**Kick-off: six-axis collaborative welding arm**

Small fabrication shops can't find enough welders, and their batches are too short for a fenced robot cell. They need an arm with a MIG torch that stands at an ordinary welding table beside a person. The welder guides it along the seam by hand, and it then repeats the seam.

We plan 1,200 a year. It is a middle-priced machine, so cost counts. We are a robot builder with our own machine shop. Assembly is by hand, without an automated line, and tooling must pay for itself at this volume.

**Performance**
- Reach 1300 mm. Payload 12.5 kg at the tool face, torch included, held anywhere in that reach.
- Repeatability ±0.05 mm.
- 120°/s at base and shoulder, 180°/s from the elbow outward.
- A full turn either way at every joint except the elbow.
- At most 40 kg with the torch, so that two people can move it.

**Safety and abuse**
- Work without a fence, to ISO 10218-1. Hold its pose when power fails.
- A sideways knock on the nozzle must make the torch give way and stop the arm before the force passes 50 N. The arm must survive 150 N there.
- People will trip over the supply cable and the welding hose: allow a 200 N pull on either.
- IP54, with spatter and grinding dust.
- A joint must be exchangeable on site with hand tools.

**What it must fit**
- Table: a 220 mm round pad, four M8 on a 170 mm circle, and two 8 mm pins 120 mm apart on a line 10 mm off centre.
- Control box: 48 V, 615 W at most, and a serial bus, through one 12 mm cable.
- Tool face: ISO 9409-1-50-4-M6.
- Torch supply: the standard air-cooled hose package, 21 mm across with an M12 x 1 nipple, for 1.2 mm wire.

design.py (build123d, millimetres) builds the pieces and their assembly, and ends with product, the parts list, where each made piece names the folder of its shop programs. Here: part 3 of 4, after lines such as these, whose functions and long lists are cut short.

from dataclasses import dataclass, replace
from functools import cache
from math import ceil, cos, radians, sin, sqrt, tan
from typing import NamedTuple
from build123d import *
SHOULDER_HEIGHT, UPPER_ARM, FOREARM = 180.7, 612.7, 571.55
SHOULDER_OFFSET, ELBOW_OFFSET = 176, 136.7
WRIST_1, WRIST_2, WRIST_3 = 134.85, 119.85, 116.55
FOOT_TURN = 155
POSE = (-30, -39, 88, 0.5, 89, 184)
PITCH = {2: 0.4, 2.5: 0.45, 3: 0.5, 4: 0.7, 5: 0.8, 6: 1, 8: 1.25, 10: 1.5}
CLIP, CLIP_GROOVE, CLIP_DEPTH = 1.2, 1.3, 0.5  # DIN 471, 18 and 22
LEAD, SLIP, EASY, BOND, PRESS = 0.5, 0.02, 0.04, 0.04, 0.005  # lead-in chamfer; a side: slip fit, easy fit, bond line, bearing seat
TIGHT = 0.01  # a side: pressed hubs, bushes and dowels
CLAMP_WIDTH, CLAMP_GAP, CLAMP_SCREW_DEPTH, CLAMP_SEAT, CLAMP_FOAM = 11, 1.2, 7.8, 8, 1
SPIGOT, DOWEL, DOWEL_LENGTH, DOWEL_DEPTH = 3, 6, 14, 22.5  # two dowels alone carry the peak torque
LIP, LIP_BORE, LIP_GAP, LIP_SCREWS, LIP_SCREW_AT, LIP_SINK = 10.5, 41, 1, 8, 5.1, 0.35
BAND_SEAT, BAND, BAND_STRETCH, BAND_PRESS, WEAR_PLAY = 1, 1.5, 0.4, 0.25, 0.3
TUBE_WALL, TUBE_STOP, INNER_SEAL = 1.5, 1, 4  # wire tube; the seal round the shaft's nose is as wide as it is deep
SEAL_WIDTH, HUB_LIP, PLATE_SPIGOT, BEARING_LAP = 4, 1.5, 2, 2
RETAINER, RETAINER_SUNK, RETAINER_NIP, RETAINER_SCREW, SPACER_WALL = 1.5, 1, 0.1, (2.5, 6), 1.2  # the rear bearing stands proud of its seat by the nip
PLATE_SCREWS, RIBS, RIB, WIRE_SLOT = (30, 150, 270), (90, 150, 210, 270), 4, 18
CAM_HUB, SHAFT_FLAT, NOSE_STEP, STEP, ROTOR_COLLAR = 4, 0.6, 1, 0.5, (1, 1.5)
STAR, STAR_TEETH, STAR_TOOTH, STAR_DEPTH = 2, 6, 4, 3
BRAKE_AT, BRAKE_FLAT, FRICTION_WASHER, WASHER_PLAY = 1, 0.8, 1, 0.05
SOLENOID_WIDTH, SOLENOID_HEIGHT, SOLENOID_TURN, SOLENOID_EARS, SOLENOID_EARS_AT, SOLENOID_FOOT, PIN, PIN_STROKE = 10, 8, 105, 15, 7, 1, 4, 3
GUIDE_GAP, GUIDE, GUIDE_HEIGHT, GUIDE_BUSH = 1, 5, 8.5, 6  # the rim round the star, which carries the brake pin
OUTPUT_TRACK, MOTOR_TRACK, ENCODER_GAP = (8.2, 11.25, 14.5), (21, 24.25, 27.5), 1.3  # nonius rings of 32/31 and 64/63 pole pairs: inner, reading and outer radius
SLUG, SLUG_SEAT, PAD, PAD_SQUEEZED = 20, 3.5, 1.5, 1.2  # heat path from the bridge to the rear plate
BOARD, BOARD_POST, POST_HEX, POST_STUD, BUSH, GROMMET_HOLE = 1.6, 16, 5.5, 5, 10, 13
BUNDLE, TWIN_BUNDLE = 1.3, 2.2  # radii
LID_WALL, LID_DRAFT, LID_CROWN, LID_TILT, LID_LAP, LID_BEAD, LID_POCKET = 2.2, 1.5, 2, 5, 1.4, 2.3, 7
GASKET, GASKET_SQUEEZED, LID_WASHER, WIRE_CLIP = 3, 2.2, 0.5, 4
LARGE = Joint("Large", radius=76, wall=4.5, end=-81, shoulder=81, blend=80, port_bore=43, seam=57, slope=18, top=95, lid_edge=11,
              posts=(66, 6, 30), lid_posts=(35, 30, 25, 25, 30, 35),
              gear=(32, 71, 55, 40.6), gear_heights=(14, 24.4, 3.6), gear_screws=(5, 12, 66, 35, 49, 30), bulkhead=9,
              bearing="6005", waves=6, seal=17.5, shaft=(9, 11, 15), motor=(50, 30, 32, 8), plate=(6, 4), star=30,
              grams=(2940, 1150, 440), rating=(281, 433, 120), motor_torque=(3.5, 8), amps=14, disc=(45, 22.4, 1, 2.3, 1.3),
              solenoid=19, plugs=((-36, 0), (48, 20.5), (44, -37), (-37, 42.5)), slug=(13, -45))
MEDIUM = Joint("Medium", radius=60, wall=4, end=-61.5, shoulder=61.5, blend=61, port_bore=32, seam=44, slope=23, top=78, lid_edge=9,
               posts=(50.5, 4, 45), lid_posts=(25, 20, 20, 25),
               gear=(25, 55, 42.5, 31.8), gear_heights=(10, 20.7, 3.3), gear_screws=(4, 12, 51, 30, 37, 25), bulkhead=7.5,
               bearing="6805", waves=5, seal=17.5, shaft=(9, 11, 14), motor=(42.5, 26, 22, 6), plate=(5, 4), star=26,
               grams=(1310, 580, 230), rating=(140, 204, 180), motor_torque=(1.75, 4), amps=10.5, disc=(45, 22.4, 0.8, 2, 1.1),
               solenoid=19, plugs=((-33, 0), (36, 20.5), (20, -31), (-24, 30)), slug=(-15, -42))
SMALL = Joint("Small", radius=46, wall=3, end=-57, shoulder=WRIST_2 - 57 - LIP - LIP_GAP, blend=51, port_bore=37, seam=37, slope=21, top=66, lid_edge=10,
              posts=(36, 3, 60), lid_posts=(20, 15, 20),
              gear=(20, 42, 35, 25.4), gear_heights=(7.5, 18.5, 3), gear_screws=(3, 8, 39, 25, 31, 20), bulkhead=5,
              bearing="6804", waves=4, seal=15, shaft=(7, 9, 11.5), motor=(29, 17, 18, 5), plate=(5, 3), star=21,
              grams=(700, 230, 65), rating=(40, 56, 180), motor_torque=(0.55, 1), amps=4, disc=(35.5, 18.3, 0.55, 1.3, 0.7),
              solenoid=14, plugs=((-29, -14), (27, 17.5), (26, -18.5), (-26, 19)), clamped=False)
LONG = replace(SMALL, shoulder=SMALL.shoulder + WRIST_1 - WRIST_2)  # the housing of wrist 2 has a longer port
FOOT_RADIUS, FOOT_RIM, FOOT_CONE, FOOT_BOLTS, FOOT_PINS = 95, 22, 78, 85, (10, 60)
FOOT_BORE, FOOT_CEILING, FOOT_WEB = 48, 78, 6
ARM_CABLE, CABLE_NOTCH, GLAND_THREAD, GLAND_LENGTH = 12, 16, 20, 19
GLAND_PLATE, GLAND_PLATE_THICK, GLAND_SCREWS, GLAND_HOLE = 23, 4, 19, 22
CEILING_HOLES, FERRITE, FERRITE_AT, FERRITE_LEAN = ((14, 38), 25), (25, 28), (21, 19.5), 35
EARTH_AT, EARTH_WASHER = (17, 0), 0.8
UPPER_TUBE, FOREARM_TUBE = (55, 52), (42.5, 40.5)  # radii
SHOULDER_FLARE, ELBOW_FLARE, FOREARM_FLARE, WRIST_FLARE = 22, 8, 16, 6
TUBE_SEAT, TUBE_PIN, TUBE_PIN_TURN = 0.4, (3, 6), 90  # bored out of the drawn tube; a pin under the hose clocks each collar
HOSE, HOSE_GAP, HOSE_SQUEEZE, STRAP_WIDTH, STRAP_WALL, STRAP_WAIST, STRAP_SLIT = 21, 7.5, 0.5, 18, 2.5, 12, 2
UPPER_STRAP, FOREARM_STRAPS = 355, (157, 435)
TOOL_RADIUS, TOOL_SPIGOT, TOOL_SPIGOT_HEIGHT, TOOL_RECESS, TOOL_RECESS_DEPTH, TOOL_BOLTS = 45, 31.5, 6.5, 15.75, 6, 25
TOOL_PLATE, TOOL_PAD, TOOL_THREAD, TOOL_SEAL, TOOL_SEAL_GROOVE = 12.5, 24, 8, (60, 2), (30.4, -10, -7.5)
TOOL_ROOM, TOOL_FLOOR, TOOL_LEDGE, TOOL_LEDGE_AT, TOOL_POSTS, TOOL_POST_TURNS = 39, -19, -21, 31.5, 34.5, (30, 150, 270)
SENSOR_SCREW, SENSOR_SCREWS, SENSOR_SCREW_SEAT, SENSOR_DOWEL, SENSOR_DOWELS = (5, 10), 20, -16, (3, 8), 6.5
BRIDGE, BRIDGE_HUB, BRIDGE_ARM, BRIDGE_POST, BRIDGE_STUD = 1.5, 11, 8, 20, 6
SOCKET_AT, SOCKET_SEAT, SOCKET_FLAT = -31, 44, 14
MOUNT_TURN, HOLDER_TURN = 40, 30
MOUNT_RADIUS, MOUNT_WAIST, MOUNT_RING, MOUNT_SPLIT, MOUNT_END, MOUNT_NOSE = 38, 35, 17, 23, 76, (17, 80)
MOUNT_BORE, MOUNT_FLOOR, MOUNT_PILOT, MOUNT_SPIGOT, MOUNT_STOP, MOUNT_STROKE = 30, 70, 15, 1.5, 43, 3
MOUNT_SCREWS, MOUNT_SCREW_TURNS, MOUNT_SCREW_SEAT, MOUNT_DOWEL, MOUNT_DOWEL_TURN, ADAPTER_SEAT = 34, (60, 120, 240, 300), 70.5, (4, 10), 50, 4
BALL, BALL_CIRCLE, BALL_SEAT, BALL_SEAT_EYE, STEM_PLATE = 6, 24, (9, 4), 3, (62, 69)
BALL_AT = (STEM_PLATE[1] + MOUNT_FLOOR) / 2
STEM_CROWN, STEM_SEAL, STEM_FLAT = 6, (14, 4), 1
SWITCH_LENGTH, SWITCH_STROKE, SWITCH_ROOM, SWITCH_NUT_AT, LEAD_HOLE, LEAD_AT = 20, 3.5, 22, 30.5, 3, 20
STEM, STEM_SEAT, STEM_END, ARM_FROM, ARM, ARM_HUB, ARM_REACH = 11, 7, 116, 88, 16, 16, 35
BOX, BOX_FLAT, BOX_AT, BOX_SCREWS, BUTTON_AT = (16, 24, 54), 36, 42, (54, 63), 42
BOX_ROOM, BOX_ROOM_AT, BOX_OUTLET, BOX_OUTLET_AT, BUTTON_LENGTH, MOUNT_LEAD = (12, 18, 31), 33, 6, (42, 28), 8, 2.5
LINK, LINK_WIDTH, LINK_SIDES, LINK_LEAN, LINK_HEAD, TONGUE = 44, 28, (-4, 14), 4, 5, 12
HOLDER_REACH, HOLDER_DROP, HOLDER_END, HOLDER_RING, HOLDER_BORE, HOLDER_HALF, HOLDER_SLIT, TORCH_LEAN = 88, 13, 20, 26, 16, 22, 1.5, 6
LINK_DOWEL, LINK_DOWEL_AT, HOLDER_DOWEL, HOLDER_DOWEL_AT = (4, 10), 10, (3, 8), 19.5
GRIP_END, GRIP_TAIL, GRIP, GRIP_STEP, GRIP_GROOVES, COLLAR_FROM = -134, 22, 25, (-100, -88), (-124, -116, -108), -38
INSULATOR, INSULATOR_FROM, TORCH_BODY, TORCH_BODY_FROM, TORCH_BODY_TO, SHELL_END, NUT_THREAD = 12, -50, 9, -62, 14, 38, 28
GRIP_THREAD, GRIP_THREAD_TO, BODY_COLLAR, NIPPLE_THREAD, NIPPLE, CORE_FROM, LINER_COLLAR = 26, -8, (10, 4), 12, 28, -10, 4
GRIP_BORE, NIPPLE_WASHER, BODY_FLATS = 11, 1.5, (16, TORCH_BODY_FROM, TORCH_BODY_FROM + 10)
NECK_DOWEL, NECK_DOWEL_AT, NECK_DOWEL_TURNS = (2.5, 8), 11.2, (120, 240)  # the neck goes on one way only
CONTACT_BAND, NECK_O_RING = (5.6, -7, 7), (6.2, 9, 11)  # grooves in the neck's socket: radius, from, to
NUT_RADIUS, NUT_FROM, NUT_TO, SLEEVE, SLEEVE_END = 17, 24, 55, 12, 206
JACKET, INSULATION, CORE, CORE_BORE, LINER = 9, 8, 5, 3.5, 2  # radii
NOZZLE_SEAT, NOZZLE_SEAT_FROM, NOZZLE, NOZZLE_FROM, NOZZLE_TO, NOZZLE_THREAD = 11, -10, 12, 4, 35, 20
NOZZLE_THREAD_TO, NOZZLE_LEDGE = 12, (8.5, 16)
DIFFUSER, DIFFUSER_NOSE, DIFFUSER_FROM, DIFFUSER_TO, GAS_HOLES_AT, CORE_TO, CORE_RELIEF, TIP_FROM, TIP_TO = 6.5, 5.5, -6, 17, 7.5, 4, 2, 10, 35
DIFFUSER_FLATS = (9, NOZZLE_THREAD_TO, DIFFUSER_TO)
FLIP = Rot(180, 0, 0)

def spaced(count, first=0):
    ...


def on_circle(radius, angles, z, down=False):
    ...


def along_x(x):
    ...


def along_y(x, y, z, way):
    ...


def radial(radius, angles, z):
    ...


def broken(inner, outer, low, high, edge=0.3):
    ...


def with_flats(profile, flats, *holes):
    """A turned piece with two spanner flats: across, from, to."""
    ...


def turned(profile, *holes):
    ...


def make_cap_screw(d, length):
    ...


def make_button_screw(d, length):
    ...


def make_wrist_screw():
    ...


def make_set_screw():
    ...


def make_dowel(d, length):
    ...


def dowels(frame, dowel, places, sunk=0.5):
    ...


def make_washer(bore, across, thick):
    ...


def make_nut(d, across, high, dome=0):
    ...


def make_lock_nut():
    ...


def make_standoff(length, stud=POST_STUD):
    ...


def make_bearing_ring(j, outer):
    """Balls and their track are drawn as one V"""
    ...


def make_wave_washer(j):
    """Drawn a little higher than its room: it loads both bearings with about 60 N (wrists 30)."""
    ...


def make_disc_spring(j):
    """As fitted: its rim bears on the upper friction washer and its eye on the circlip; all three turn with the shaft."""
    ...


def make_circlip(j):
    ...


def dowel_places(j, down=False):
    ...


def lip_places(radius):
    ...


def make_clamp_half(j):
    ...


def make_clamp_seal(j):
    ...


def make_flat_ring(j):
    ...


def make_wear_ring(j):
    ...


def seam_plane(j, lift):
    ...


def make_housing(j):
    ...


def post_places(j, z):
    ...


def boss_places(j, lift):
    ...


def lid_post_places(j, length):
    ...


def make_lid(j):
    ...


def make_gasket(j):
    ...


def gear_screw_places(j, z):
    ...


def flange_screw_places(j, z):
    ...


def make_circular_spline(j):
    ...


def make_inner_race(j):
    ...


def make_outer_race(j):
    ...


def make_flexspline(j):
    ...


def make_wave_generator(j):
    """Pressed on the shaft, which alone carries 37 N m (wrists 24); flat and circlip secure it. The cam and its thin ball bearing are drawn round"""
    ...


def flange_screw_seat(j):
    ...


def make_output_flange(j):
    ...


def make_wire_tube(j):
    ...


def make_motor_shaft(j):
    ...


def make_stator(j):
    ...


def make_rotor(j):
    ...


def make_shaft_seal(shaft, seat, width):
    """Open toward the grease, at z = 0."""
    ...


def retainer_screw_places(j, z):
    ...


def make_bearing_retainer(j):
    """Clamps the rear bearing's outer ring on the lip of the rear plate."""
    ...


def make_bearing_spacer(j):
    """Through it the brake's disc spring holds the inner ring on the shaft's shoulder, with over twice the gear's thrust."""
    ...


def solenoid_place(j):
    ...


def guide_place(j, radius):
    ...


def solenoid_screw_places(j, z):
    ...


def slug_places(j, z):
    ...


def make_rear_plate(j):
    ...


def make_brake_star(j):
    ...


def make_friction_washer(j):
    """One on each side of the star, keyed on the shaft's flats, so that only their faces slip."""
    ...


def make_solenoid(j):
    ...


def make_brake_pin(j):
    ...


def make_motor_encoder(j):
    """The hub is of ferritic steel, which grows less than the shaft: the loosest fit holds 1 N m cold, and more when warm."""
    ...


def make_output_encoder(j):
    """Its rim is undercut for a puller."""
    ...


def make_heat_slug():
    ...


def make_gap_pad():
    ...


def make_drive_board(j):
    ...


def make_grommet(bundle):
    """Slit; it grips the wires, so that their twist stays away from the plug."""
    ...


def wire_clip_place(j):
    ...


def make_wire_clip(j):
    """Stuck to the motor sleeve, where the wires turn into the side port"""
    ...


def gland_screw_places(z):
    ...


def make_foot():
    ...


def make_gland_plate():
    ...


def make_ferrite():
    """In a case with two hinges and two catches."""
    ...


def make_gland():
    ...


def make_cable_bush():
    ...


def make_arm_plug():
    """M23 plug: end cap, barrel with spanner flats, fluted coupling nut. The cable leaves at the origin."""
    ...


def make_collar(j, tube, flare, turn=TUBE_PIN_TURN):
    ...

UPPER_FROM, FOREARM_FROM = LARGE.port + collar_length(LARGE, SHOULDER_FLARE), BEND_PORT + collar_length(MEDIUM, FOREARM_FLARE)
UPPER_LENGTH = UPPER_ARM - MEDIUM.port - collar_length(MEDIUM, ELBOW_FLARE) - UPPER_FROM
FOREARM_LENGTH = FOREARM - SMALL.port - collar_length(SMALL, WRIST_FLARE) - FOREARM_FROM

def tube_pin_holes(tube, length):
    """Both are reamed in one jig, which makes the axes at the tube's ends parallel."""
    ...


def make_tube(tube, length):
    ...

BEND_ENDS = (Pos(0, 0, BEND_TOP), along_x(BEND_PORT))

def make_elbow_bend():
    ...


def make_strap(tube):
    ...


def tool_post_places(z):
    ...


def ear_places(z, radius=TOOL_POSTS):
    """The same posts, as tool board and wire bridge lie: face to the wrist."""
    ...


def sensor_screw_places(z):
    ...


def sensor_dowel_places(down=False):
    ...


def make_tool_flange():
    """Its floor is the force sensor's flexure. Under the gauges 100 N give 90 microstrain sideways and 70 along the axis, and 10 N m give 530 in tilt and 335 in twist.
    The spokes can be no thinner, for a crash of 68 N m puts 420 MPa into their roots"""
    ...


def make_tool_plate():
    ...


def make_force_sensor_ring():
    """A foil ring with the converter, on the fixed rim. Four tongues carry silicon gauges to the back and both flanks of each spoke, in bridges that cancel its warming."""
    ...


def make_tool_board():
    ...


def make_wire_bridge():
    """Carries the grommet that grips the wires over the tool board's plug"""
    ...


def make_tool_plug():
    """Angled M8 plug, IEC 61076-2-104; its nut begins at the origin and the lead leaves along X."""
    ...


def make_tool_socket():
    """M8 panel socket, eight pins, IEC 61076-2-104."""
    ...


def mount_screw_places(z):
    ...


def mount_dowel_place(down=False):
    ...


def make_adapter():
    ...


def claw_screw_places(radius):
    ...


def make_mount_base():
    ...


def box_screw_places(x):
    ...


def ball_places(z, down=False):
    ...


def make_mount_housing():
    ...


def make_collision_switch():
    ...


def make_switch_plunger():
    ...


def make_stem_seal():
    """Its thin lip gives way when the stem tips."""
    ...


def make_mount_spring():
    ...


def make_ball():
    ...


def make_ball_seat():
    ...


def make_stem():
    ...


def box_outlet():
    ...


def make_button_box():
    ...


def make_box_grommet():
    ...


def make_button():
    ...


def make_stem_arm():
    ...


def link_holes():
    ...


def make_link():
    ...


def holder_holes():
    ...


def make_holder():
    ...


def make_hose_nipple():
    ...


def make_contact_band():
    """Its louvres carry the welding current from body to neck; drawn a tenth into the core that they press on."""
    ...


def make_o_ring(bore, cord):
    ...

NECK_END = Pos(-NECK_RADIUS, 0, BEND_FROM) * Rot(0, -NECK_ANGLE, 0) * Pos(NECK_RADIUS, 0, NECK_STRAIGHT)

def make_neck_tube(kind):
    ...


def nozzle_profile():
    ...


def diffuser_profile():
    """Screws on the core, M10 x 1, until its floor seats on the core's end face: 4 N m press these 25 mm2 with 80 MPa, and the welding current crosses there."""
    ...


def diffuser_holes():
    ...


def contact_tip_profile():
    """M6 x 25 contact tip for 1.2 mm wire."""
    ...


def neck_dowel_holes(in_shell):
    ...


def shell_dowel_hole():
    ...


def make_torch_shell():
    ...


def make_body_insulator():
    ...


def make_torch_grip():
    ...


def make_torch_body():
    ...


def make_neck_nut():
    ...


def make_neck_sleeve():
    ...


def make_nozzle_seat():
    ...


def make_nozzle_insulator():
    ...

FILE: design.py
def make_gas_diffuser():
    return with_flats(diffuser_profile(), DIFFUSER_FLATS, diffuser_holes())


def make_contact_tip():
    return with_flats(contact_tip_profile(), (6, DIFFUSER_TO + 2, TIP_TO))


def make_gas_nozzle():
    return turned(nozzle_profile())


# ================================================================ the chain of frames
SIZES = (LARGE, LARGE, MEDIUM, SMALL, SMALL, SMALL)
FOOT = Rot(0, 0, FOOT_TURN)
O1 = FOOT * Pos(0, 0, SHOULDER_HEIGHT)
H1 = Pos(0, 0, SHOULDER_HEIGHT) * Rot(0, 0, POSE[0])
O2 = H1 * along_x(SHOULDER_OFFSET)
H2 = O2 * Rot(0, 0, POSE[1])
H3 = H2 * Pos(UPPER_ARM, 0, 0) * Rot(0, 0, 180)
O3 = H2 * Pos(UPPER_ARM, 0, 0) * Rot(0, 0, POSE[2])
ELBOW = O3 * Pos(0, 0, -ELBOW_OFFSET)
H4 = ELBOW * Pos(FOREARM, 0, 0) * Rot(0, 180, 0)
O4 = H4 * Rot(0, 0, POSE[3])
H5 = O4 * along_x(WRIST_1).inverse()
O5 = H5 * Rot(0, 0, POSE[4])
H6 = O5 * along_x(WRIST_2).inverse()
O6 = H6 * Rot(0, 0, POSE[5])
HOUSINGS, OUTPUTS = (H1, H2, H3, H4, H5, H6), (O1, O2, O3, O4, O5, O6)
TOOL = O6 * Pos(0, 0, -WRIST_3) * FLIP
MOUNT, ARM_FRAME = TOOL * Rot(0, 0, MOUNT_TURN), TOOL * Rot(0, 0, HOLDER_TURN) * Pos(0, 0, ARM_FROM)
LINK_FRAME = ARM_FRAME * Pos(ARM_REACH, 0, ARM / 2) * Rot(0, LINK_LEAN, 0)
TORCH = LINK_FRAME * Pos(0, 0, LINK) * Rot(0, -LINK_LEAN - TORCH_LEAN, 0) * Pos(HOLDER_REACH, 0, HOLDER_DROP)
SWITCH = MOUNT * Pos(0, 0, MOUNT_STOP + MOUNT_STROKE - SWITCH_STROKE)
TOOL_BOARD = TOOL * Pos(0, 0, TOOL_LEDGE) * FLIP
WIRE_BRIDGE = TOOL_BOARD * Pos(0, 0, BOARD + BRIDGE_POST)
TOOL_PLUG_FRAME = TOOL * radial(SOCKET_SEAT + 2, [0], SOCKET_AT)[0]
NIPPLE_FRAME = TORCH * Pos(0, 0, TORCH_BODY_FROM - NIPPLE_WASHER)
GLAND = FOOT * Pos(0, 0, FOOT_CEILING - GLAND_PLATE_THICK) * FLIP
EARTH = FOOT * Pos(*EARTH_AT, FOOT_CEILING + FOOT_WEB)
FERRITE_FRAME = FOOT * Pos(FERRITE_AT[0], 0, FERRITE_AT[1]) * Rot(0, FERRITE_LEAN, 0) * along_x(0)
ARM_TUBES = ((H2 * along_x(UPPER_FROM), UPPER_TUBE, UPPER_LENGTH), (ELBOW * along_x(FOREARM_FROM), FOREARM_TUBE, FOREARM_LENGTH))
PLUG = Pos(-352, 108, 14) * Rot(0, 0, 110) * along_x(0)

# the ten connections from the foot outward: size, frame, link
FACES = [(j, frame * Pos(0, 0, j.mate), k) for k, (j, frame) in enumerate(zip(SIZES, OUTPUTS))]
CONNECTIONS = [*FACES[:2], (LARGE, H2 * along_x(LARGE.port), 2), (MEDIUM, H3 * along_x(MEDIUM.port), 2), (MEDIUM, FACES[2][1], 3), (MEDIUM, ELBOW * BEND_ENDS[1], 3),
               (SMALL, H4 * along_x(SMALL.port), 3), *[(j, frame, k + 1) for j, frame, k in FACES[3:]]]
STRAPS = [(tube, frame * Location(Plane((x - STRAP_WIDTH / 2, 0, 0), x_dir=(0, -1, 0), z_dir=(1, 0, 0))))
          for tube, frame, x in ((UPPER_TUBE, H2, UPPER_STRAP), *[(FOREARM_TUBE, ELBOW, x) for x in FOREARM_STRAPS])]


@cache
def joint_parts(j):
    """Each part of a joint: what carries it, its shape and its places."""
    at = lambda *heights: [Pos(0, 0, z) for z in heights]
    thread, _, _, gear_screw, _, flange_screw = j.gear_screws
    star = j.brake + FRICTION_WASHER
    return {
        "stator": ("housing", make_stator(j), at(j.stator)),
        "wire clip": ("housing", make_wire_clip(j), [wire_clip_place(j)]),
        "shaft seal": ("housing", make_shaft_seal(j.journal, j.seal, SEAL_WIDTH), at(j.seat)),
        "inner seal": ("output", make_shaft_seal(j.nose, j.nose + INNER_SEAL, INNER_SEAL), [Pos(0, 0, j.spline) * FLIP]),
        "motor shaft": ("rotor", make_motor_shaft(j), at(0)),
        "rotor": ("rotor", make_rotor(j), at(j.stator)),
        "bearing inner ring": ("rotor", make_bearing_ring(j, False), at(j.front_bearing, j.rear_bearing)),
        "bearing outer ring": ("housing", make_bearing_ring(j, True), at(j.front_bearing, j.rear_bearing)),
        "plain bush": ("rotor", turned(broken(j.tube + SLIP, j.shaft[0] + 2 * TIGHT, 0, BUSH, 0.2)), at(j.shaft_end - BUSH)),
        "bearing wave washer": ("housing", make_wave_washer(j), at(j.spring_seat)),
        "bearing retainer": ("housing", make_bearing_retainer(j), at(j.retainer)),
        "retainer screw": ("housing", make_button_screw(*RETAINER_SCREW), retainer_screw_places(j, j.retainer + RETAINER)),
        "bearing spacer": ("rotor", make_bearing_spacer(j), at(j.retainer)),
        "rear plate": ("housing", make_rear_plate(j), at(0)),
        "plate screw": ("housing", make_cap_screw(j.plate[1], 12), on_circle(j.plate_screws, PLATE_SCREWS, j.deck)),
        "flexspline": ("housing", make_flexspline(j), at(0)),
        "outer race": ("housing", make_outer_race(j), at(0)),
        "inner race": ("output", make_inner_race(j), at(0)),
        "circular spline": ("output", make_circular_spline(j), at(0)),
        "wave generator": ("rotor", make_wave_generator(j), at(0)),
        "gear screw": ("housing", make_cap_screw(thread, gear_screw), gear_screw_places(j, j.race + 1)),
        "circlip": ("rotor", make_circlip(j), at(j.spline + CAM_HUB - CLIP, j.brake_clip)),
        "output flange": ("output", make_output_flange(j), at(j.mate)),
        "wire tube": ("output", make_wire_tube(j), at(j.mate + TUBE_STOP)),
        "flange screw": ("output", make_cap_screw(thread, flange_screw), flange_screw_places(j, j.mate + flange_screw_seat(j))),
        "friction washer": ("rotor", make_friction_washer(j), at(j.brake, star + STAR)),
        "brake star": ("star", make_brake_star(j), [Pos(0, 0, star) * Rot(0, 0, SOLENOID_TURN + 180 / STAR_TEETH)]),
        "disc spring": ("rotor", make_disc_spring(j), at(star + STAR + FRICTION_WASHER)),
        "pin bush": ("housing", turned(broken(PIN / 2 + SLIP, GUIDE_BUSH / 2 + TIGHT, 0, GUIDE, 0.2)), guide_place(j, j.guide)),
        "solenoid": ("housing", make_solenoid(j), [solenoid_place(j)]),
        "brake pin": ("pin", make_brake_pin(j), [solenoid_place(j)]),
        "solenoid screw": ("housing", make_cap_screw(2, 5), [solenoid_place(j) * place for place in solenoid_screw_places(j, SOLENOID_FOOT)]),
        "motor encoder ring": ("rotor", make_motor_encoder(j), at(0)),
        "output encoder ring": ("output", make_output_encoder(j), at(0)),
        "board standoff": ("housing", make_standoff(BOARD_POST), post_places(j, j.deck)),
        "drive board": ("housing", make_drive_board(j), at(j.board)),
        "grommet": ("housing", make_grommet(TWIN_BUNDLE if j is LARGE else BUNDLE), at(j.board)),
        "heat slug": ("housing", make_heat_slug(), slug_places(j, 0)),
        "slug screw": ("housing", make_cap_screw(3, 8), slug_places(j, SLUG_SEAT)),
        "gap pad": ("housing", make_gap_pad(), slug_places(j, BOARD_POST - PAD_SQUEEZED)),
        **{name: ("housing", make_standoff(length), lid_post_places(j, length)) for name, length in j.lid_standoffs.items()},
        "lid gasket": ("housing", make_gasket(j), [Location(seam_plane(j, LID_LAP))]),
        "lid": ("housing", make_lid(j), at(0)),
        "lid washer": ("housing", make_washer(3.1, 6, LID_WASHER), boss_places(j, LID_WALL)),
        "lid screw": ("housing", make_button_screw(3, 8), boss_places(j, LID_WALL + LID_WASHER)),
    }


def fitted(j, part):
    carrier, shape, places = joint_parts(j)[part]
    return [frame * place * shape for size, frame in zip(SIZES, OUTPUTS if carrier == "output" else HOUSINGS) if size is j for place in places]


def at_connections(j, shape, places=(Pos(),), among=CONNECTIONS):
    return [frame * place * shape for size, frame, _ in among if size is j for place in places]


def copies(frame, shape, places):
    return [frame * place * shape for place in places]


HALVES = (Pos(), Rot(0, 0, 180))


def clamp_screw_places(j):
    return [half * along_y(j.radius - CLAMP_SCREW_DEPTH, CLAMP_SEAT, 0, 1) for half in HALVES]


def strap_screw_places(side):
    return [frame * along_y(tube[0] + HOSE_GAP / 2, side * (STRAP_WAIST / 2 - 0.5), STRAP_WIDTH / 2, side) for tube, frame in STRAPS]


if __name__ == "__main__":
    dowel = make_dowel(DOWEL, DOWEL_LENGTH)
    assembly = Compound(children=[
        FOOT * make_foot(),  # Foot-1

        FOOT * Pos(0, 0, FOOT_CEILING) * make_gland_plate(),  # Gland plate-1
        *copies(FOOT, make_button_screw(4, 10), gland_screw_places(FOOT_CEILING - GLAND_PLATE_THICK)),  # Gland plate screw
        GLAND * make_gland(),  # Cable gland-1
        FERRITE_FRAME * make_ferrite(),  # Ferrite-1
        EARTH * make_washer(4.3, 8, EARTH_WASHER),  # Earth washer-1
        EARTH * Pos(0, 0, EARTH_WASHER) * make_cap_screw(4, 6),  # Earth stud-1
        FOOT * Pos(0, 0, CABLE_NOTCH / 2) * along_x(FOOT_RADIUS - 4.5) * make_cable_bush(),  # Cable bush-1
        PLUG * make_arm_plug(),  # Arm plug-1
        *copies(Pos(), make_housing(LARGE), (H1, H2)),  # Large housing
        H3 * make_housing(MEDIUM),  # Medium housing-1
        *copies(Pos(), make_housing(SMALL), (H4, H6)),  # Small housing
        H5 * make_housing(LONG),  # Long small housing-1
        *fitted(LARGE, "stator"),  # Large stator
        *fitted(LARGE, "wire clip"),  # Large wire clip
        *fitted(LARGE, "shaft seal"),  # Large shaft seal
        *fitted(LARGE, "inner seal"),  # Large inner seal
        *fitted(LARGE, "motor shaft"),  # Large motor shaft
        *fitted(LARGE, "rotor"),  # Large rotor
        *fitted(LARGE, "bearing inner ring"),  # Large bearing inner ring
        *fitted(LARGE, "bearing outer ring"),  # Large bearing outer ring
        *fitted(LARGE, "plain bush"),  # Large plain bush
        *fitted(LARGE, "bearing wave washer"),  # Large bearing wave washer
        *fitted(LARGE, "rear plate"),  # Large rear plate
        *fitted(LARGE, "bearing retainer"),  # Large bearing retainer
        *fitted(LARGE, "retainer screw"),  # Large retainer screw
        *fitted(LARGE, "bearing spacer"),  # Large bearing spacer
        *fitted(LARGE, "plate screw"),  # Large plate screw
        *fitted(LARGE, "flexspline"),  # Large flexspline
        *fitted(LARGE, "outer race"),  # Large outer race
        *fitted(LARGE, "inner race"),  # Large inner race
        *fitted(LARGE, "circular spline"),  # Large circular spline
        *fitted(LARGE, "wave generator"),  # Large wave generator
        *fitted(LARGE, "gear screw"),  # Large gear screw
        *fitted(LARGE, "circlip"),  # Large circlip
        *fitted(LARGE, "output flange"),  # Large output flange
        *fitted(LARGE, "wire tube"),  # Large wire tube
        *fitted(LARGE, "flange screw"),  # Large flange screw
        *fitted(LARGE, "friction washer"),  # Large friction washer
        *fitted(LARGE, "brake star"),  # Large brake star
        *fitted(LARGE, "disc spring"),  # Large disc spring
        *fitted(LARGE, "solenoid"),  # Large solenoid
        *fitted(LARGE, "brake pin"),  # Large brake pin
        *fitted(LARGE, "pin bush"),  # Large pin bush
        *fitted(LARGE, "solenoid screw"),  # Large solenoid screw
        *fitted(LARGE, "motor encoder ring"),  # Large motor encoder ring
        *fitted(LARGE, "output encoder ring"),  # Large output encoder ring
        *fitted(LARGE, "board standoff"),  # Large board standoff
        *fitted(LARGE, "drive board"),  # Large drive board
        *fitted(LARGE, "grommet"),  # Large grommet
        *fitted(LARGE, "heat slug"),  # Large heat slug
        *fitted(LARGE, "slug screw"),  # Large slug screw
        *fitted(LARGE, "gap pad"),  # Large gap pad
        *fitted(LARGE, "short lid standoff"),  # Large short lid standoff
        *fitted(LARGE, "lid standoff"),  # Large lid standoff
        *fitted(LARGE, "long lid standoff"),  # Large long lid standoff
        *fitted(LARGE, "lid gasket"),  # Large lid gasket
        *fitted(LARGE, "lid"),  # Large lid
        *fitted(LARGE, "lid washer"),  # Large lid washer
        *fitted(LARGE, "lid screw"),  # Large lid screw
        *fitted(MEDIUM, "stator"),  # Medium stator
        *fitted(MEDIUM, "wire clip"),  # Medium wire clip
        *fitted(MEDIUM, "shaft seal"),  # Medium shaft seal
        *fitted(MEDIUM, "inner seal"),  # Medium inner seal
        *fitted(MEDIUM, "motor shaft"),  # Medium motor shaft
        *fitted(MEDIUM, "rotor"),  # Medium rotor
        *fitted(MEDIUM, "bearing inner ring"),  # Medium bearing inner ring
        *fitted(MEDIUM, "bearing outer ring"),  # Medium bearing outer ring
        *fitted(MEDIUM, "plain bush"),  # Medium plain bush
        *fitted(MEDIUM, "bearing wave washer"),  # Medium bearing wave washer
        *fitted(MEDIUM, "rear plate"),  # Medium rear plate
        *fitted(MEDIUM, "bearing retainer"),  # Medium bearing retainer
        *fitted(MEDIUM, "retainer screw"),  # Medium retainer screw
        *fitted(MEDIUM, "bearing spacer"),  # Medium bearing spacer
        *fitted(MEDIUM, "plate screw"),  # Medium plate screw
        *fitted(MEDIUM, "flexspline"),  # Medium flexspline
        *fitted(MEDIUM, "outer race"),  # Medium outer race
        *fitted(MEDIUM, "inner race"),  # Medium inner race
        *fitted(MEDIUM, "circular spline"),  # Medium circular spline
        *fitted(MEDIUM, "wave generator"),  # Medium wave generator
        *fitted(MEDIUM, "gear screw"),  # Medium gear screw
        *fitted(MEDIUM, "circlip"),  # Medium circlip
        *fitted(MEDIUM, "output flange"),  # Medium output flange
        *fitted(MEDIUM, "wire tube"),  # Medium wire tube
        *fitted(MEDIUM, "flange screw"),  # Medium flange screw
        *fitted(MEDIUM, "friction washer"),  # Medium friction washer
        *fitted(MEDIUM, "brake star"),  # Medium brake star
        *fitted(MEDIUM, "disc spring"),  # Medium disc spring
        *fitted(MEDIUM, "solenoid"),  # Medium solenoid
        *fitted(MEDIUM, "brake pin"),  # Medium brake pin
        *fitted(MEDIUM, "pin bush"),  # Medium pin bush
        *fitted(MEDIUM, "solenoid screw"),  # Medium solenoid screw
        *fitted(MEDIUM, "motor encoder ring"),  # Medium motor encoder ring
        *fitted(MEDIUM, "output encoder ring"),  # Medium output encoder ring
        *fitted(MEDIUM, "board standoff"),  # Medium board standoff
        *fitted(MEDIUM, "drive board"),  # Medium drive board
        *fitted(MEDIUM, "grommet"),  # Medium grommet
        *fitted(MEDIUM, "heat slug"),  # Medium heat slug
        *fitted(MEDIUM, "slug screw"),  # Medium slug screw
        *fitted(MEDIUM, "gap pad"),  # Medium gap pad
        *fitted(MEDIUM, "short lid standoff"),  # Medium short lid standoff
        *fitted(MEDIUM, "lid standoff"),  # Medium lid standoff
        *fitted(MEDIUM, "lid gasket"),  # Medium lid gasket
        *fitted(MEDIUM, "lid"),  # Medium lid
        *fitted(MEDIUM, "lid washer"),  # Medium lid washer
        *fitted(MEDIUM, "lid screw"),  # Medium lid screw
        *fitted(SMALL, "stator"),  # Small stator
        *fitted(SMALL, "wire clip"),  # Small wire clip
        *fitted(SMALL, "shaft seal"),  # Small shaft seal
        *fitted(SMALL, "inner seal"),  # Small inner seal
        *fitted(SMALL, "motor shaft"),  # Small motor shaft
        *fitted(SMALL, "rotor"),  # Small rotor
        *fitted(SMALL, "bearing inner ring"),  # Small bearing inner ring
        *fitted(SMALL, "bearing outer ring"),  # Small bearing outer ring
        *fitted(SMALL, "plain bush"),  # Small plain bush
        *fitted(SMALL, "bearing wave washer"),  # Small bearing wave washer
        *fitted(SMALL, "rear plate"),  # Small rear plate
        *fitted(SMALL, "bearing retainer"),  # Small bearing retainer
        *fitted(SMALL, "retainer screw"),  # Small retainer screw
        *fitted(SMALL, "bearing spacer"),  # Small bearing spacer
        *fitted(SMALL, "plate screw"),  # Small plate screw
        *fitted(SMALL, "flexspline"),  # Small flexspline
        *fitted(SMALL, "outer race"),  # Small outer race
        *fitted(SMALL, "inner race"),  # Small inner race
        *fitted(SMALL, "circular spline"),  # Small circular spline
        *fitted(SMALL, "wave generator"),  # Small wave generator
        *fitted(SMALL, "gear screw"),  # Small gear screw
        *fitted(SMALL, "circlip"),  # Small circlip
        *fitted(SMALL, "output flange"),  # Small output flange
        *fitted(SMALL, "wire tube"),  # Small wire tube
        *fitted(SMALL, "flange screw"),  # Small flange screw
        *fitted(SMALL, "friction washer"),  # Small friction washer
        *fitted(SMALL, "brake star"),  # Small brake star
        *fitted(SMALL, "disc spring"),  # Small disc spring
        *fitted(SMALL, "solenoid"),  # Small solenoid
        *fitted(SMALL, "brake pin"),  # Small brake pin
        *fitted(SMALL, "pin bush"),  # Small pin bush
        *fitted(SMALL, "solenoid screw"),  # Small solenoid screw
        *fitted(SMALL, "motor encoder ring"),  # Small motor encoder ring
        *fitted(SMALL, "output encoder ring"),  # Small output encoder ring
        *fitted(SMALL, "board standoff"),  # Small board standoff
        *fitted(SMALL, "drive board"),  # Small drive board
        *fitted(SMALL, "grommet"),  # Small grommet
        *fitted(SMALL, "short lid standoff"),  # Small short lid standoff
        *fitted(SMALL, "lid standoff"),  # Small lid standoff
        *fitted(SMALL, "lid gasket"),  # Small lid gasket
        *fitted(SMALL, "lid"),  # Small lid
        *fitted(SMALL, "lid washer"),  # Small lid washer
        *fitted(SMALL, "lid screw"),  # Small lid screw
        *at_connections(LARGE, make_clamp_half(LARGE), HALVES),  # Large clamp half
        *at_connections(MEDIUM, make_clamp_half(MEDIUM), HALVES),  # Medium clamp half
        *at_connections(LARGE, make_clamp_seal(LARGE), HALVES),  # Large clamp seal
        *at_connections(MEDIUM, make_clamp_seal(MEDIUM), HALVES),  # Medium clamp seal
        *[copy for j in (LARGE, MEDIUM) for copy in at_connections(j, make_cap_screw(5, 16), clamp_screw_places(j))],  # Clamp screw
        *[copy for j in (LARGE, MEDIUM) for copy in at_connections(j, dowel, [place * Pos(0, 0, -DOWEL_LENGTH / 2) for place in dowel_places(j)])],  # Dowel
        *at_connections(SMALL, make_wrist_screw(), lip_places(SMALL.radius - BAND_SEAT - LIP_SINK)),  # Wrist screw
        *at_connections(LARGE, make_wear_ring(LARGE), among=FACES),  # Large wear ring
        *at_connections(MEDIUM, make_wear_ring(MEDIUM), among=FACES),  # Medium wear ring
        *at_connections(SMALL, make_wear_ring(SMALL), among=FACES),  # Small wear ring
        *at_connections(LARGE, make_flat_ring(LARGE)),  # Large flat ring
        *at_connections(MEDIUM, make_flat_ring(MEDIUM)),  # Medium flat ring
        *at_connections(SMALL, make_flat_ring(SMALL)),  # Small flat ring
        CONNECTIONS[2][1] * make_collar(LARGE, UPPER_TUBE, SHOULDER_FLARE),  # Shoulder collar-1
        H2 * along_x(UPPER_FROM) * make_tube(UPPER_TUBE, UPPER_LENGTH),  # Upper tube-1
        CONNECTIONS[3][1] * make_collar(MEDIUM, UPPER_TUBE, ELBOW_FLARE, -TUBE_PIN_TURN),  # Elbow collar-1
        ELBOW * make_elbow_bend(),  # Elbow bend-1
        CONNECTIONS[5][1] * make_collar(MEDIUM, FOREARM_TUBE, FOREARM_FLARE),  # Forearm collar-1
        ELBOW * along_x(FOREARM_FROM) * make_tube(FOREARM_TUBE, FOREARM_LENGTH),  # Forearm tube-1
        CONNECTIONS[6][1] * make_collar(SMALL, FOREARM_TUBE, WRIST_FLARE),  # Wrist collar-1
        *[pin for frame, *tube in ARM_TUBES for pin in dowels(frame, TUBE_PIN, tube_pin_holes(*tube).places, 1)],  # Collar pin
        STRAPS[0][1] * make_strap(UPPER_TUBE),  # Upper hose strap-1
        *copies(Pos(), make_strap(FOREARM_TUBE), [frame for _, frame in STRAPS[1:]]),  # Forearm hose strap
        *copies(Pos(), make_button_screw(3, 16), strap_screw_places(1)),  # Strap screw
        *copies(Pos(), make_lock_nut(), strap_screw_places(-1)),  # Strap nut
        TOOL * make_tool_flange(),  # Tool flange-1
        TOOL * Pos(0, 0, TOOL_FLOOR) * make_force_sensor_ring(),  # Force sensor ring-1
        TOOL * make_tool_plate(),  # Tool plate-1
        TOOL * Pos(0, 0, sum(TOOL_SEAL_GROOVE[1:]) / 2) * make_o_ring(*TOOL_SEAL),  # Tool plate seal-1
        *dowels(TOOL, SENSOR_DOWEL, sensor_dowel_places()),  # Sensor dowel
        *copies(TOOL, make_button_screw(*SENSOR_SCREW), sensor_screw_places(SENSOR_SCREW_SEAT)),  # Sensor screw
        TOOL * radial(SOCKET_SEAT, [0], SOCKET_AT)[0] * make_tool_socket(),  # Tool socket-1
        TOOL_BOARD * make_tool_board(),  # Tool board-1
        *copies(TOOL, make_standoff(BRIDGE_POST, BRIDGE_STUD), tool_post_places(TOOL_LEDGE - BOARD)),  # Bridge standoff
        WIRE_BRIDGE * make_wire_bridge(),  # Wire bridge-1
        WIRE_BRIDGE * make_grommet(BUNDLE),  # Bridge grommet-1
        *copies(WIRE_BRIDGE, make_button_screw(3, 6), ear_places(BRIDGE)),  # Bridge screw
        TOOL * make_adapter(),  # Insulating adapter-1
        TOOL * Pos(TOOL_BOLTS, 0, -6) * make_dowel(6, 12),  # Adapter dowel-1
        *copies(TOOL, make_washer(6.4, 12, 1.6), on_circle(TOOL_BOLTS, spaced(4, 45), ADAPTER_SEAT)),  # Adapter washer
        *copies(TOOL, make_button_screw(6, 12), on_circle(TOOL_BOLTS, spaced(4, 45), ADAPTER_SEAT + 1.6)),  # Adapter screw
        MOUNT * make_mount_base(),  # Mount base-1
        *dowels(MOUNT, MOUNT_DOWEL, mount_dowel_place()),  # Mount dowel
        *copies(MOUNT, make_cap_screw(4, 65), mount_screw_places(MOUNT_SCREW_SEAT)),  # Mount screw
        SWITCH * make_collision_switch(),  # Collision switch-1
        SWITCH * make_switch_plunger(),  # Switch plunger-1
        MOUNT * Pos(0, 0, SWITCH_NUT_AT) * FLIP * make_nut(8, 13, 4),  # Switch nut-1
        MOUNT * make_mount_housing(),  # Mount housing-1
        MOUNT * Pos(0, 0, MOUNT_FLOOR) * make_stem_seal(),  # Stem seal-1
        *copies(MOUNT, make_button_screw(2.5, 6), claw_screw_places(MOUNT_RADIUS - 1.5)),  # Claw screw
        *copies(MOUNT, make_ball_seat(), ball_places(MOUNT_FLOOR, True)),  # Housing ball seat
        *copies(MOUNT, make_ball(), ball_places(BALL_AT)),  # Seat ball
        *copies(MOUNT, make_ball_seat(), ball_places(STEM_PLATE[1])),  # Stem ball seat
        MOUNT * Pos(0, 0, MOUNT_SPLIT) * make_mount_spring(),  # Mount spring-1
        MOUNT * make_stem(),  # Mount stem-1
        MOUNT * make_button_box(),  # Button box-1
        *copies(MOUNT, make_cap_screw(3, 16), box_screw_places(BOX_FLAT + BOX[0] - 5)),  # Box screw
        MOUNT * radial(BOX_FLAT + BOX[0], [0], BUTTON_AT)[0] * make_button(),  # Free-drive button-1
        MOUNT * box_outlet() * make_box_grommet(),  # Box grommet-1
        TOOL_PLUG_FRAME * make_tool_plug(),  # Tool plug-1
        ARM_FRAME * make_stem_arm(),  # Stem arm-1
        ARM_FRAME * radial(STEM_SEAT - STEM_FLAT + 8, [180], ARM / 2)[0] * make_set_screw(),  # Stem set screw-1
        ARM_FRAME * Pos(0, 0, ARM) * make_washer(10.5, 20, 2),  # Stem washer-1
        ARM_FRAME * Pos(0, 0, ARM + 2) * make_nut(10, 16, 8, 20),  # Stem nut-1
        LINK_FRAME * along_y(0, LINK_SIDES[1], 0, -1) * make_link(),  # Holder link-1
        LINK_FRAME * along_y(0, LINK_SIDES[0] + LINK_HEAD, 0, -1) * make_cap_screw(8, 25),  # Link screw-1
        TORCH * along_y(-HOLDER_REACH, HOLDER_RING - LINK_HEAD, -HOLDER_DROP, 1) * make_cap_screw(8, 25),  # Link screw-2
        *dowels(LINK_FRAME * along_y(0, LINK_SIDES[1], 0, -1), LINK_DOWEL, link_holes()[3].places),  # Link dowel
        TORCH * make_holder(),  # Torch holder-1
        *copies(TORCH, make_cap_screw(4, 12), holder_holes()[2].places),  # Pinch screw
        TORCH * make_torch_shell(),  # Torch shell-1
        *dowels(TORCH, HOLDER_DOWEL, shell_dowel_hole().places),  # Holder dowel
        *dowels(TORCH, NECK_DOWEL, neck_dowel_holes(True).places),  # Neck dowel
        TORCH * make_body_insulator(),  # Body insulator-1
        TORCH * make_torch_grip(),  # Torch grip-1
        TORCH * make_torch_body(),  # Torch body-1
        NIPPLE_FRAME * make_washer(NIPPLE_THREAD + 0.2, 16, NIPPLE_WASHER),  # Nipple washer-1
        NIPPLE_FRAME * make_hose_nipple(),  # Hose nipple-1
        TORCH * make_contact_band(),  # Contact band-1
        TORCH * Pos(0, 0, sum(NECK_O_RING[1:]) / 2) * make_o_ring(2 * CORE, 1.5),  # Neck O-ring-1
        TORCH * make_neck_nut(),  # Neck nut-1
        TORCH * make_neck_sleeve(),  # Neck sleeve-1
        TORCH * make_neck_tube("jacket"),  # Neck jacket-1
        TORCH * make_neck_tube("insulation"),  # Neck insulation-1
        TORCH * make_neck_tube("core"),  # Neck core-1
        TORCH * make_neck_tube("liner"),  # Wire liner-1
        TORCH * NECK_END * make_nozzle_seat(),  # Nozzle seat-1
        TORCH * NECK_END * make_nozzle_insulator(),  # Nozzle insulator-1
        TORCH * NECK_END * make_gas_diffuser(),  # Gas diffuser-1
        TORCH * NECK_END * make_contact_tip(),  # Contact tip-1
        TORCH * NECK_END * make_gas_nozzle(),  # Gas nozzle-1
    ])

    # ============================================================ the product
    AXES = ("base", "shoulder", "elbow", "wrist 1", "wrist 2", "wrist 3")
    LINKS = ("foot", "shoulder link", "upper arm", "forearm", "wrist 1 link", "wrist 2 link", "flange")
    HOUSING_COPIES = ("Large housing-1", "Large housing-2", "Medium housing-1", "Small housing-1", "Long small housing-1", "Small housing-2")
    HOUSING_LINKS, OUTPUT_LINKS = (1, 2, 2, 3, 4, 5), (0, 1, 3, 4, 5, 6)
    GREY, BLUE, BLACK, BRIGHT = "#a6a9ad paint", "#9ccfe9 plastic", "black plastic", "polished aluminium"
    WROUGHT, CAST = "aluminium 6061-T6", "aluminium A356"

    def point(frame, *at):
        return [round(v, 3) for v in (frame * Pos(*at or (0, 0, 0))).position]

    def way(frame, *along):
        return [round(v, 6) for v in (frame * Pos(*along or (0, 0, 1))).position - frame.position]

    def numbered(piece, count, turn=0):
        return [f"{piece}-{turn * count + n + 1}" for n in range(count)]

    def of(k, *parts):
        """The copies of these parts in joint k."""
        j = SIZES[k]
        return [copy for part in parts for copy in numbered(f"{j.name} {part}", len(joint_parts(j)[part][2]), SIZES[:k].count(j))]

    def made(name, material, finish, **more):
        pieces[name] = {"folder": name.lower().replace(" ", "_"), "material": material, "finish": finish, **more}

    def bought(name, what, **more):
        pieces[name] = {"bought": what, **more}

    def thread(male, d, start, end, pitch=0, frame=Pos()):
        return {"male": male, "d": d, "pitch": pitch or PITCH[d], "from": point(frame, 0, 0, start), "to": point(frame, 0, 0, end)}

    def standoff(name, length, stud=POST_STUD):
        bought(name, f"hexagon spacer M3 x {length}, male and female", finish="aluminium", material=WROUGHT,
               threads=[thread(True, 3, 0, -stud), thread(False, 3, length, max(length - POST_STUD - 2, 1))])

    def put(names, frame=None, along=(0, 0, 1), travel=60):
        names = [names] if isinstance(names, str) else names
        return {"put": names} if frame is None else {"put": names, "from": way(frame, *along), "travel": travel}

    def group(name, *steps):
        return {"group": name, "steps": list(steps)}

    BACK = (0, 0, -1)
    pieces, bodies, joins, joints, stops, couples, drives = {}, {link: [] for link in LINKS}, [], [], [], [], []

    for j in (LARGE, MEDIUM, SMALL):
        n, (size, _, _, gear_screw, _, flange_screw), seat = j.name, j.gear_screws, 2 * j.shaft[1]
        made(f"{n} housing", CAST, GREY)
        made(f"{n} lid", "PC-ABS", BLUE)
        made(f"{n} lid gasket", "foam", "black rubber")
        made(f"{n} flat ring", "rubber NBR", "black rubber")
        made(f"{n} wear ring", "PTFE", "white plastic")
        made(f"{n} motor shaft", "steel C45", "steel")
        made(f"{n} brake star", "spring steel", "blackened steel")
        made(f"{n} bearing retainer", "stainless steel 304", "stainless steel")
        shared = "large" if j.clamped else "small"  # base, shoulder and elbow have the same seats
        made(f"{n} friction washer", "spring steel", "blackened steel", folder=f"{shared}_friction_washer")
        made(f"{n} bearing spacer", "steel C45", "blackened steel", folder=f"{shared}_bearing_spacer")
        made(f"{n} drive board", "FR4", "green plastic")
        for part in ("output flange", "wire tube", "rear plate"):
            made(f"{n} {part}", WROUGHT, "aluminium")
        gear = ("flexspline", "outer race", "inner race", "circular spline", "wave generator")
        whole = sum(joint_parts(j)[part][1].volume for part in gear)
        for part in gear:
            bought(f"{n} {part}", f"strain wave reducer size {j.gear[0]}, ratio 100, hollow hat type with crossed roller bearing, {2 * j.gear[1]} across", finish="steel", material="alloy steel 42CrMo4",
                   grams=round(j.grams[0] * joint_parts(j)[part][1].volume / whole))
        pieces[f"{n} inner race"]["threads"] = [thread(False, size, 0, -2.5 * size, frame=place) for place in flange_screw_places(j, j.race)]
        motor = f"frameless servo motor {2 * j.motor[0]:g} x {j.motor[2]}, 48 V, {j.motor_torque[0]} N m, peak {j.motor_torque[1]} N m"
        bought(f"{n} stator", motor, finish="copper", grams=j.grams[1])
        bought(f"{n} rotor", motor, finish="blackened steel", grams=j.grams[2])
        bought(f"{n} bearing inner ring", f"BEARING {j.bearing}")
        bought(f"{n} bearing outer ring", f"BEARING {j.bearing}")
        bought(f"{n} shaft seal", f"radial shaft seal {2 * j.journal:g} x {2 * j.seal:g} x {SEAL_WIDTH}", material="rubber NBR", finish="black rubber")
        bought(f"{n} inner seal", f"radial shaft seal {2 * j.nose} x {2 * (j.nose + INNER_SEAL)} x {INNER_SEAL}", material="rubber NBR", finish="black rubber")
        bought(f"{n} plain bush", f"steel-backed dry plain bush {2 * j.tube} x {2 * j.shaft[0]} x {BUSH}", material="mild steel S235", finish="zinc steel")
        bought(f"{n} pin bush", f"oiled bronze bush {PIN} x {GUIDE_BUSH} x {GUIDE}", material="phosphor bronze", finish="brass")
        bought(f"{n} bearing wave washer", f"wave spring washer for a {2 * j.bearing_seat:g} mm bearing, {j.waves} waves", material="spring steel", finish="blackened steel", flexible=True)
        bought(f"{n} disc spring", "disc spring washer {} x {} x {}, free height {}".format(*j.disc), material="spring steel", finish="blackened steel")
        bought(f"{n} circlip", f"circlip DIN 471 {seat} x {CLIP}", material="spring steel", finish="blackened steel", flexible=True)
        bought(f"{n} gear screw", f"ISO4762 M{size}x{gear_screw}")
        bought(f"{n} flange screw", f"ISO4762 M{size}x{flange_screw}")
        bought(f"{n} plate screw", f"ISO4762 M{j.plate[1]}x12")
        bought(f"{n} retainer screw", "ISO7380 M{}x{}".format(*RETAINER_SCREW))
        bought(f"{n} solenoid screw", "ISO4762 M2x5")
        bought(f"{n} lid screw", "ISO7380 M3x8")
        bought(f"{n} lid washer", f"captive sealing washer 3 x 6 x {LID_WASHER}", material="PA6", finish="white plastic")
        bought(f"{n} solenoid", f"pull solenoid 12 V 2 W, {j.solenoid} long, with return spring, {PIN_STROKE} mm stroke", finish="zinc steel", grams=9)
        bought(f"{n} brake pin", pieces[f"{n} solenoid"]["bought"], finish="steel", grams=2)
        for part, poles, track, hub in (("output", 32, OUTPUT_TRACK, WROUGHT), ("motor", 64, MOTOR_TRACK, "stainless steel 430")):
            bought(f"{n} {part} encoder ring", f"axial nonius encoder ring on a press-fit hub, bore H6, {poles}/{poles - 1} pole pairs, {2 * track[2]:g} across", material=hub, finish="blackened steel")
        bought(f"{n} grommet", f"slit strain relief grommet for a {GROMMET_HOLE} mm hole", material="silicone", finish="black rubber")
        bought(f"{n} wire clip", "self-adhesive cable clip", material="PA6", finish="white plastic")
        standoff(f"{n} board standoff", BOARD_POST)
        for name, length in j.lid_standoffs.items():
            standoff(f"{n} {name}", length)
        if j.clamped:
            made(f"{n} clamp half", "aluminium 7075-T6", "aluminium")
            bought(f"{n} clamp seal", "self-adhesive foam tape 3 x 1.5", material="foam", finish="black rubber")
            made(f"{n} heat slug", WROUGHT, "aluminium", folder="heat_slug")
            bought(f"{n} slug screw", "ISO4762 M3x8")
            bought(f"{n} gap pad", f"self-adhesive thermal gap pad {SLUG} x {PAD}, 3 W/m K", material="silicone", finish="grey plastic")
    for name in ("Long small housing", "Elbow bend"):
        made(name, CAST, GREY)
    for name in ("Foot", "Shoulder collar", "Upper tube", "Elbow collar", "Forearm collar", "Forearm tube", "Wrist collar", "Tool plate", "Holder link", "Torch holder"):
        made(name, WROUGHT, BRIGHT)
    for name in ("Upper hose strap", "Forearm hose strap"):
        made(name, "rubber EPDM", "black rubber")
    for name in ("Tool flange", "Stem arm"):
        made(name, "aluminium 7075-T6", BRIGHT)
    made("Tool board", "FR4", "green plastic")
    made("Wire bridge", "aluminium 5052-H32", "aluminium")
    made("Gland plate", WROUGHT, BRIGHT, threads=[thread(False, GLAND_THREAD, 0, -GLAND_PLATE_THICK, 1.5)])
    made("Insulating adapter", "phenolic laminate", BLACK)
    made("Mount base", WROUGHT, "#9ccfe9 paint")
    made("Mount housing", WROUGHT, "black paint")
    made("Mount spring", "spring steel", "steel")
    made("Mount stem", "aluminium 7075-T6", "aluminium", threads=[thread(True, 10, ARM_FROM + ARM, STEM_END)])
    for name in ("Housing ball seat", "Stem ball seat"):
        made(name, "bearing steel 100Cr6", "steel", folder="ball_seat")
    made("Button box", "acetal (POM)", BLACK)
    made("Body insulator", "phenolic laminate", BLACK, threads=[thread(True, GRIP_THREAD, INSULATOR_FROM, GRIP_THREAD_TO, 1.5)])
    made("Torch grip", "acetal (POM)", BLACK, threads=[thread(False, GRIP_THREAD, COLLAR_FROM, INSULATOR_FROM - 3, 1.5)])
    made("Torch shell", WROUGHT, BRIGHT, threads=[thread(True, NUT_THREAD, NUT_FROM, SHELL_END, 1), thread(False, GRIP_THREAD, COLLAR_FROM, GRIP_THREAD_TO + 2, 1.5)])
    made("Neck nut", WROUGHT, BRIGHT, threads=[thread(False, NUT_THREAD, NUT_FROM, SHELL_END + 2, 1)])
    made("Torch body", "brass C360", "brass", threads=[thread(False, NIPPLE_THREAD, TORCH_BODY_FROM, TORCH_BODY_FROM + 14, 1)])
    made("Neck sleeve", WROUGHT, BRIGHT)
    made("Neck jacket", "stainless steel 304", "chrome")
    made("Neck core", "copper", "copper", threads=[thread(True, 2 * CORE, DIFFUSER_FROM - 2, CORE_TO, 1, NECK_END)])
    made("Nozzle seat", "brass C360", "chrome", threads=[thread(True, NOZZLE_THREAD, NOZZLE_FROM + 2, NOZZLE_THREAD_TO, 1)])
    made("Gas nozzle", "copper", "copper", threads=[thread(False, NOZZLE_THREAD, NOZZLE_FROM, NOZZLE_THREAD_TO + 1, 1)])
    made("Gas diffuser", "brass C360", "brass", threads=[thread(False, 6, TIP_FROM - 1, DIFFUSER_TO), thread(False, 2 * CORE, DIFFUSER_FROM, CORE_TO - CORE_RELIEF, 1)])
    bought("Nozzle insulator", "ceramic spatter guard for a MIG torch, alumina, 1400 C", finish="white paint", grams=7)
    bought("Contact tip", "MIG contact tip M6 x 25 for 1.2 mm wire, CuCrZr", material="copper", finish="copper", threads=[thread(True, 6, TIP_FROM, DIFFUSER_TO - 1)])
    for name, what in {"Clamp screw": "ISO4762 M5x16", "Dowel": f"ISO2338 {DOWEL}x{DOWEL_LENGTH}", "Wrist screw": "ISO10642 M4x10", "Strap screw": "ISO7380 M3x16",
                       "Strap nut": "ISO10511 M3", "Bridge screw": "ISO7380 M3x6", "Adapter dowel": "ISO2338 6x12", "Adapter screw": "ISO7380 M6x12", "Adapter washer": "ISO7089 M6",
                       "Mount screw": "ISO4762 M4x65", "Claw screw": "ISO7380 M2.5x6", "Seat ball": f"BALL {BALL}", "Box screw": "ISO4762 M3x16", "Stem set screw": "ISO4026 M5x8",
                       "Stem washer": "ISO7089 M10", "Stem nut": "DIN1587 M10", "Link screw": "ISO4762 M8x25", "Pinch screw": "ISO4762 M4x12", "Switch nut": "ISO4035 M8x1",
                       "Gland plate screw": "ISO7380 M4x10", "Earth stud": "ISO4762 M4x6"}.items():
        bought(name, what)
    for name, size in {"Collar pin": TUBE_PIN, "Sensor dowel": SENSOR_DOWEL, "Mount dowel": MOUNT_DOWEL, "Link dowel": LINK_DOWEL, "Holder dowel": HOLDER_DOWEL, "Neck dowel": NECK_DOWEL}.items():
        bought(name, "ISO2338 {}x{}".format(*size))
    bought("Sensor screw", "ISO7380 M{}x{}".format(*SENSOR_SCREW))
    bought("Tool plate seal", "ORING {}x{}".format(*TOOL_SEAL), material="silicone", finish="black rubber")
    standoff("Bridge standoff", BRIDGE_POST, BRIDGE_STUD)
    pieces["Bridge grommet"] = pieces["Small grommet"]
    bought("Box grommet", f"strain relief grommet for a {BOX_OUTLET} mm hole", material="silicone", finish="black rubber")
    bought("Tool plug", "angled M8 cable plug, 8 pins, 1.5 A", finish=BLACK, grams=8, threads=[thread(False, 8, 0, 5, 1)])
    bought("Earth washer", "serrated lock washer DIN 6798 A 4.3", material="spring steel", finish="zinc steel")
    bought("Ferrite", f"snap-on ferrite for a {ARM_CABLE} mm cable", finish=BLACK, grams=35)
    bought("Nipple washer", f"sealing washer DIN 7603 A {NIPPLE_THREAD} x 16 x {NIPPLE_WASHER}", material="copper", finish="copper")
    bought("Cable gland", "EMC cable gland M20 x 1.5", finish="chrome", grams=40, threads=[thread(True, GLAND_THREAD, 0, -FOOT_WEB, 1.5)])
    bought("Cable bush", "slit rubber cable grommet 16 x 16 for a 12 mm cable", material="rubber EPDM", finish="black rubber")
    bought("Arm plug", "M23 cable plug, 6 pins, 28 A", finish="chrome", grams=120)
    bought("Force sensor ring", "silicon strain gauges on a foil ring with converter, for a six-axis force and torque sensor, 100 N, 10 N m", finish="copper", grams=3)
    bought("Tool socket", "M8 panel socket, 8 pins, 1.5 A", finish="chrome", grams=6, threads=[thread(True, 8, 0, -7, 1), thread(True, 8, 2, 7, 1)])
    bought("Collision switch", f"plunger limit switch M8 x {SWITCH_LENGTH}, 24 V 20 mA, opens after 0.5 of {SWITCH_STROKE} mm", finish="stainless steel", grams=5,
           threads=[thread(True, 8, 0, -SWITCH_LENGTH, 1)])
    bought("Switch plunger", pieces["Collision switch"]["bought"], finish="stainless steel", grams=1)
    bought("Stem seal", "lip seal 22 x 28 x 4", material="rubber NBR", finish="black rubber")
    bought("Free-drive button", "sealed push button M8, 24 V 0.1 A", finish="stainless steel", grams=4, threads=[thread(True, 8, 0, -BUTTON_LENGTH, 1)])
    bought("Neck insulation", "silicone and glass-fibre insulating sleeve 10 x 16", material="silicone", finish="white plastic")
    bought("Hose nipple", "power nipple M12 x 1, sold crimped on the hose package, 300 A", material="brass C360", finish="brass", threads=[thread(True, NIPPLE_THREAD, 0, NIPPLE_THREAD, 1)])
    bought("Contact band", "silvered louvre contact band for a 10 mm pin, 300 A", material="phosphor bronze", finish="chrome", flexible=True)

    bought("Neck O-ring", "ORING 10x1.5", material="silicone")
    bought("Wire liner", "steel coil liner 4 mm for 1.2 mm welding wire", material="spring steel", finish="steel", flexible=True)

    def joint_steps(k):
        j, frame, axis = SIZES[k], HOUSINGS[k], AXES[k]
        top = lambda *parts: [put(of(k, part), frame, travel=130) for part in parts]
        below = lambda *parts: put(of(k, *parts), frame, BACK, 70)
        bearings, clips, washers = list(zip(of(k, "bearing inner ring"), of(k, "bearing outer ring"))), of(k, "circlip"), of(k, "friction washer")
        outward = frame * solenoid_place(j), (1, 0, 0), 45
        return [group(f"{axis} plate", put(of(k, "rear plate")), put(list(bearings[1]), frame), *top("bearing retainer", "retainer screw"), put(of(k, "pin bush"), *outward),
                      put(of(k, "solenoid", "brake pin"), *outward), *top("solenoid screw"), *top("heat slug", "slug screw", "gap pad") * bool(j.slug)),
                group(f"{axis} rotor", put(of(k, "motor shaft")), put(of(k, "rotor"), frame, BACK, 110), put(list(bearings[0]), frame, BACK, 80), *top("plain bush"),
                      put(f"@{axis} plate", frame)),
                group(f"{axis} output", put(of(k, "output flange")), *top("inner seal", "wire tube")),
                group(f"{axis} joint", put(HOUSING_COPIES[k]), *top("stator", "wire clip"), below("shaft seal"), *top("bearing wave washer"), put(f"@{axis} rotor", frame, travel=180),
                      *top("plate screw"), below(*gear), below("gear screw"), put(clips[0], frame, BACK), put(f"@{axis} output", frame, BACK, 150), below("flange screw"),
                      *top("bearing spacer"), put(washers[0], frame), *top("brake star"), put(washers[1], frame), *top("disc spring"), put(clips[1], frame),
                      *top("motor encoder ring", "output encoder ring", "board standoff", "drive board", "grommet", *j.lid_standoffs))]

    for k, (j, axis, frame, housing) in enumerate(zip(SIZES, AXES, HOUSINGS, HOUSING_COPIES)):
        carriers = {"housing": LINKS[HOUSING_LINKS[k]], "output": LINKS[OUTPUT_LINKS[k]], "rotor": f"{axis} rotor", "star": f"{axis} brake star", "pin": f"{axis} brake pin"}
        bodies[carriers["housing"]].append(housing)
        for part, (carrier, *_) in joint_parts(j).items():
            bodies.setdefault(carriers[carrier], []).extend(of(k, part))
        shaft, sense = of(k, "motor shaft"), 1 if OUTPUT_LINKS[k] > HOUSING_LINKS[k] else -1
        joins += [[*of(k, "stator"), housing, "glue"], [*of(k, "wire clip"), housing, "glue"], [*of(k, "shaft seal"), housing, "press"], [*of(k, "rotor", "motor shaft"), "glue"],
                  *[[*of(k, "output encoder ring", "wire tube"), how] for how in ("press", "glue")],
                  *[[*of(k, part, "output flange"), "press"] for part in ("wire tube", "inner seal")], [*of(k, "pin bush", "rear plate"), "press"],
                  *[[copy, *shaft, "press"] for copy in of(k, "bearing inner ring", "plain bush", "wave generator", "motor encoder ring")], *[[clip, *shaft, "snap"] for clip in of(k, "circlip")]]
        joins += [[*of(k, "gap pad", "heat slug"), "glue"]] * bool(j.slug)
        reach = 160 if axis == "elbow" else 360
        joints += [{"name": axis, "type": "hinge", "on": LINKS[k], "moves": LINKS[k + 1], "at": point(frame, 0, 0, (j.race + j.brim) / 2), "axis": way(frame),
                    "range": [-reach - POSE[k], reach - POSE[k]] if axis == "elbow" else [-reach, reach]},
                   {"name": f"{axis} rotor", "type": "hinge", "on": carriers["housing"], "moves": carriers["rotor"], "at": point(frame, 0, 0, j.hub), "axis": way(frame)},
                   {"name": f"{axis} clutch", "type": "hinge", "on": carriers["rotor"], "moves": carriers["star"], "at": point(frame, 0, 0, j.brake + STAR), "axis": way(frame),
                    "holds_by": of(k, "friction washer", "brake star")[1:]},
                   {"name": f"{axis} brake", "type": "slide", "on": carriers["housing"], "moves": carriers["pin"], "at": point(frame * solenoid_place(j), 2, 0, SOLENOID_HEIGHT / 2),
                    "axis": way(frame * solenoid_place(j), -1, 0, 0), "range": [0, PIN_STROKE], "holds_by": of(k, "solenoid", "brake pin")}]
        stops += [{"joint": f"{axis} brake", "at": end, "between": of(k, "brake pin", "solenoid")} for end in (0, PIN_STROKE)]
        couples.append({"follows": f"{axis} rotor", "drive": axis, "ratio": 101 * sense, "between": of(k, "wave generator", "circular spline" if sense > 0 else "flexspline"), "unit": True})
        drives.append({"joint": axis, "by": of(k, "stator", "rotor"), "rated": j.rating[0], "peak": j.rating[1], "speed": j.rating[2], "brake": True})

    def connection_parts(c):
        j = CONNECTIONS[c][0]
        turn = [size for size, *_ in CONNECTIONS[:c]].count(j)
        parts = {"ring": numbered(f"{j.name} flat ring", 1, turn), "wear": {0: ["Large wear ring-1"], 1: ["Large wear ring-2"], 4: ["Medium wear ring-1"]}.get(c, [])}
        if not j.clamped:
            return {**parts, "wear": numbered("Small wear ring", 1, turn - 1) * bool(turn), "screws": numbered("Wrist screw", LIP_SCREWS, turn)}
        return {**parts, "halves": numbered(f"{j.name} clamp half", 2, turn), "seals": numbered(f"{j.name} clamp seal", 2, turn), "screws": numbered("Clamp screw", 2, c), "dowels": numbered("Dowel", 2, c)}

    def connect(c, name, along=(0, 0, 1)):
        (j, frame, _), parts = CONNECTIONS[c], connection_parts(c)
        steps = [put(parts[kind], frame, along, 30) for kind in ("dowels", "wear") if parts.get(kind)] + [put(name, frame, along, 30)]
        if not j.clamped:
            return steps + [put(copy, frame * place, travel=12) for copy, place in zip(parts["screws"], lip_places(0))]
        for half, seal, side in zip(parts["halves"], parts["seals"], (1, -1)):
            steps += [group(half, put(half), put(seal, frame, (0, -side, 0), 80)), put(f"@{half}", frame, (0, side, 0), 80)]
        return steps + [put(copy, frame, (0, side, 0), 45) for copy, side in zip(parts["screws"], (1, -1))]

    CLAMPED = [("Foot-1", "Large output flange-1"), ("Large housing-1", "Large output flange-2"), ("Large housing-2", "Shoulder collar-1"),
               ("Medium housing-1", "Elbow collar-1"), ("Elbow bend-1", "Medium output flange-1"), ("Elbow bend-1", "Forearm collar-1")]
    joins += [[half, flange, "clamp"] for c, flanges in enumerate(CLAMPED) for flange in flanges for half in connection_parts(c)["halves"]]
    joins += [[pin, plug, "press"] for c, (_, plug) in enumerate(CLAMPED) for pin in connection_parts(c)["dowels"]]
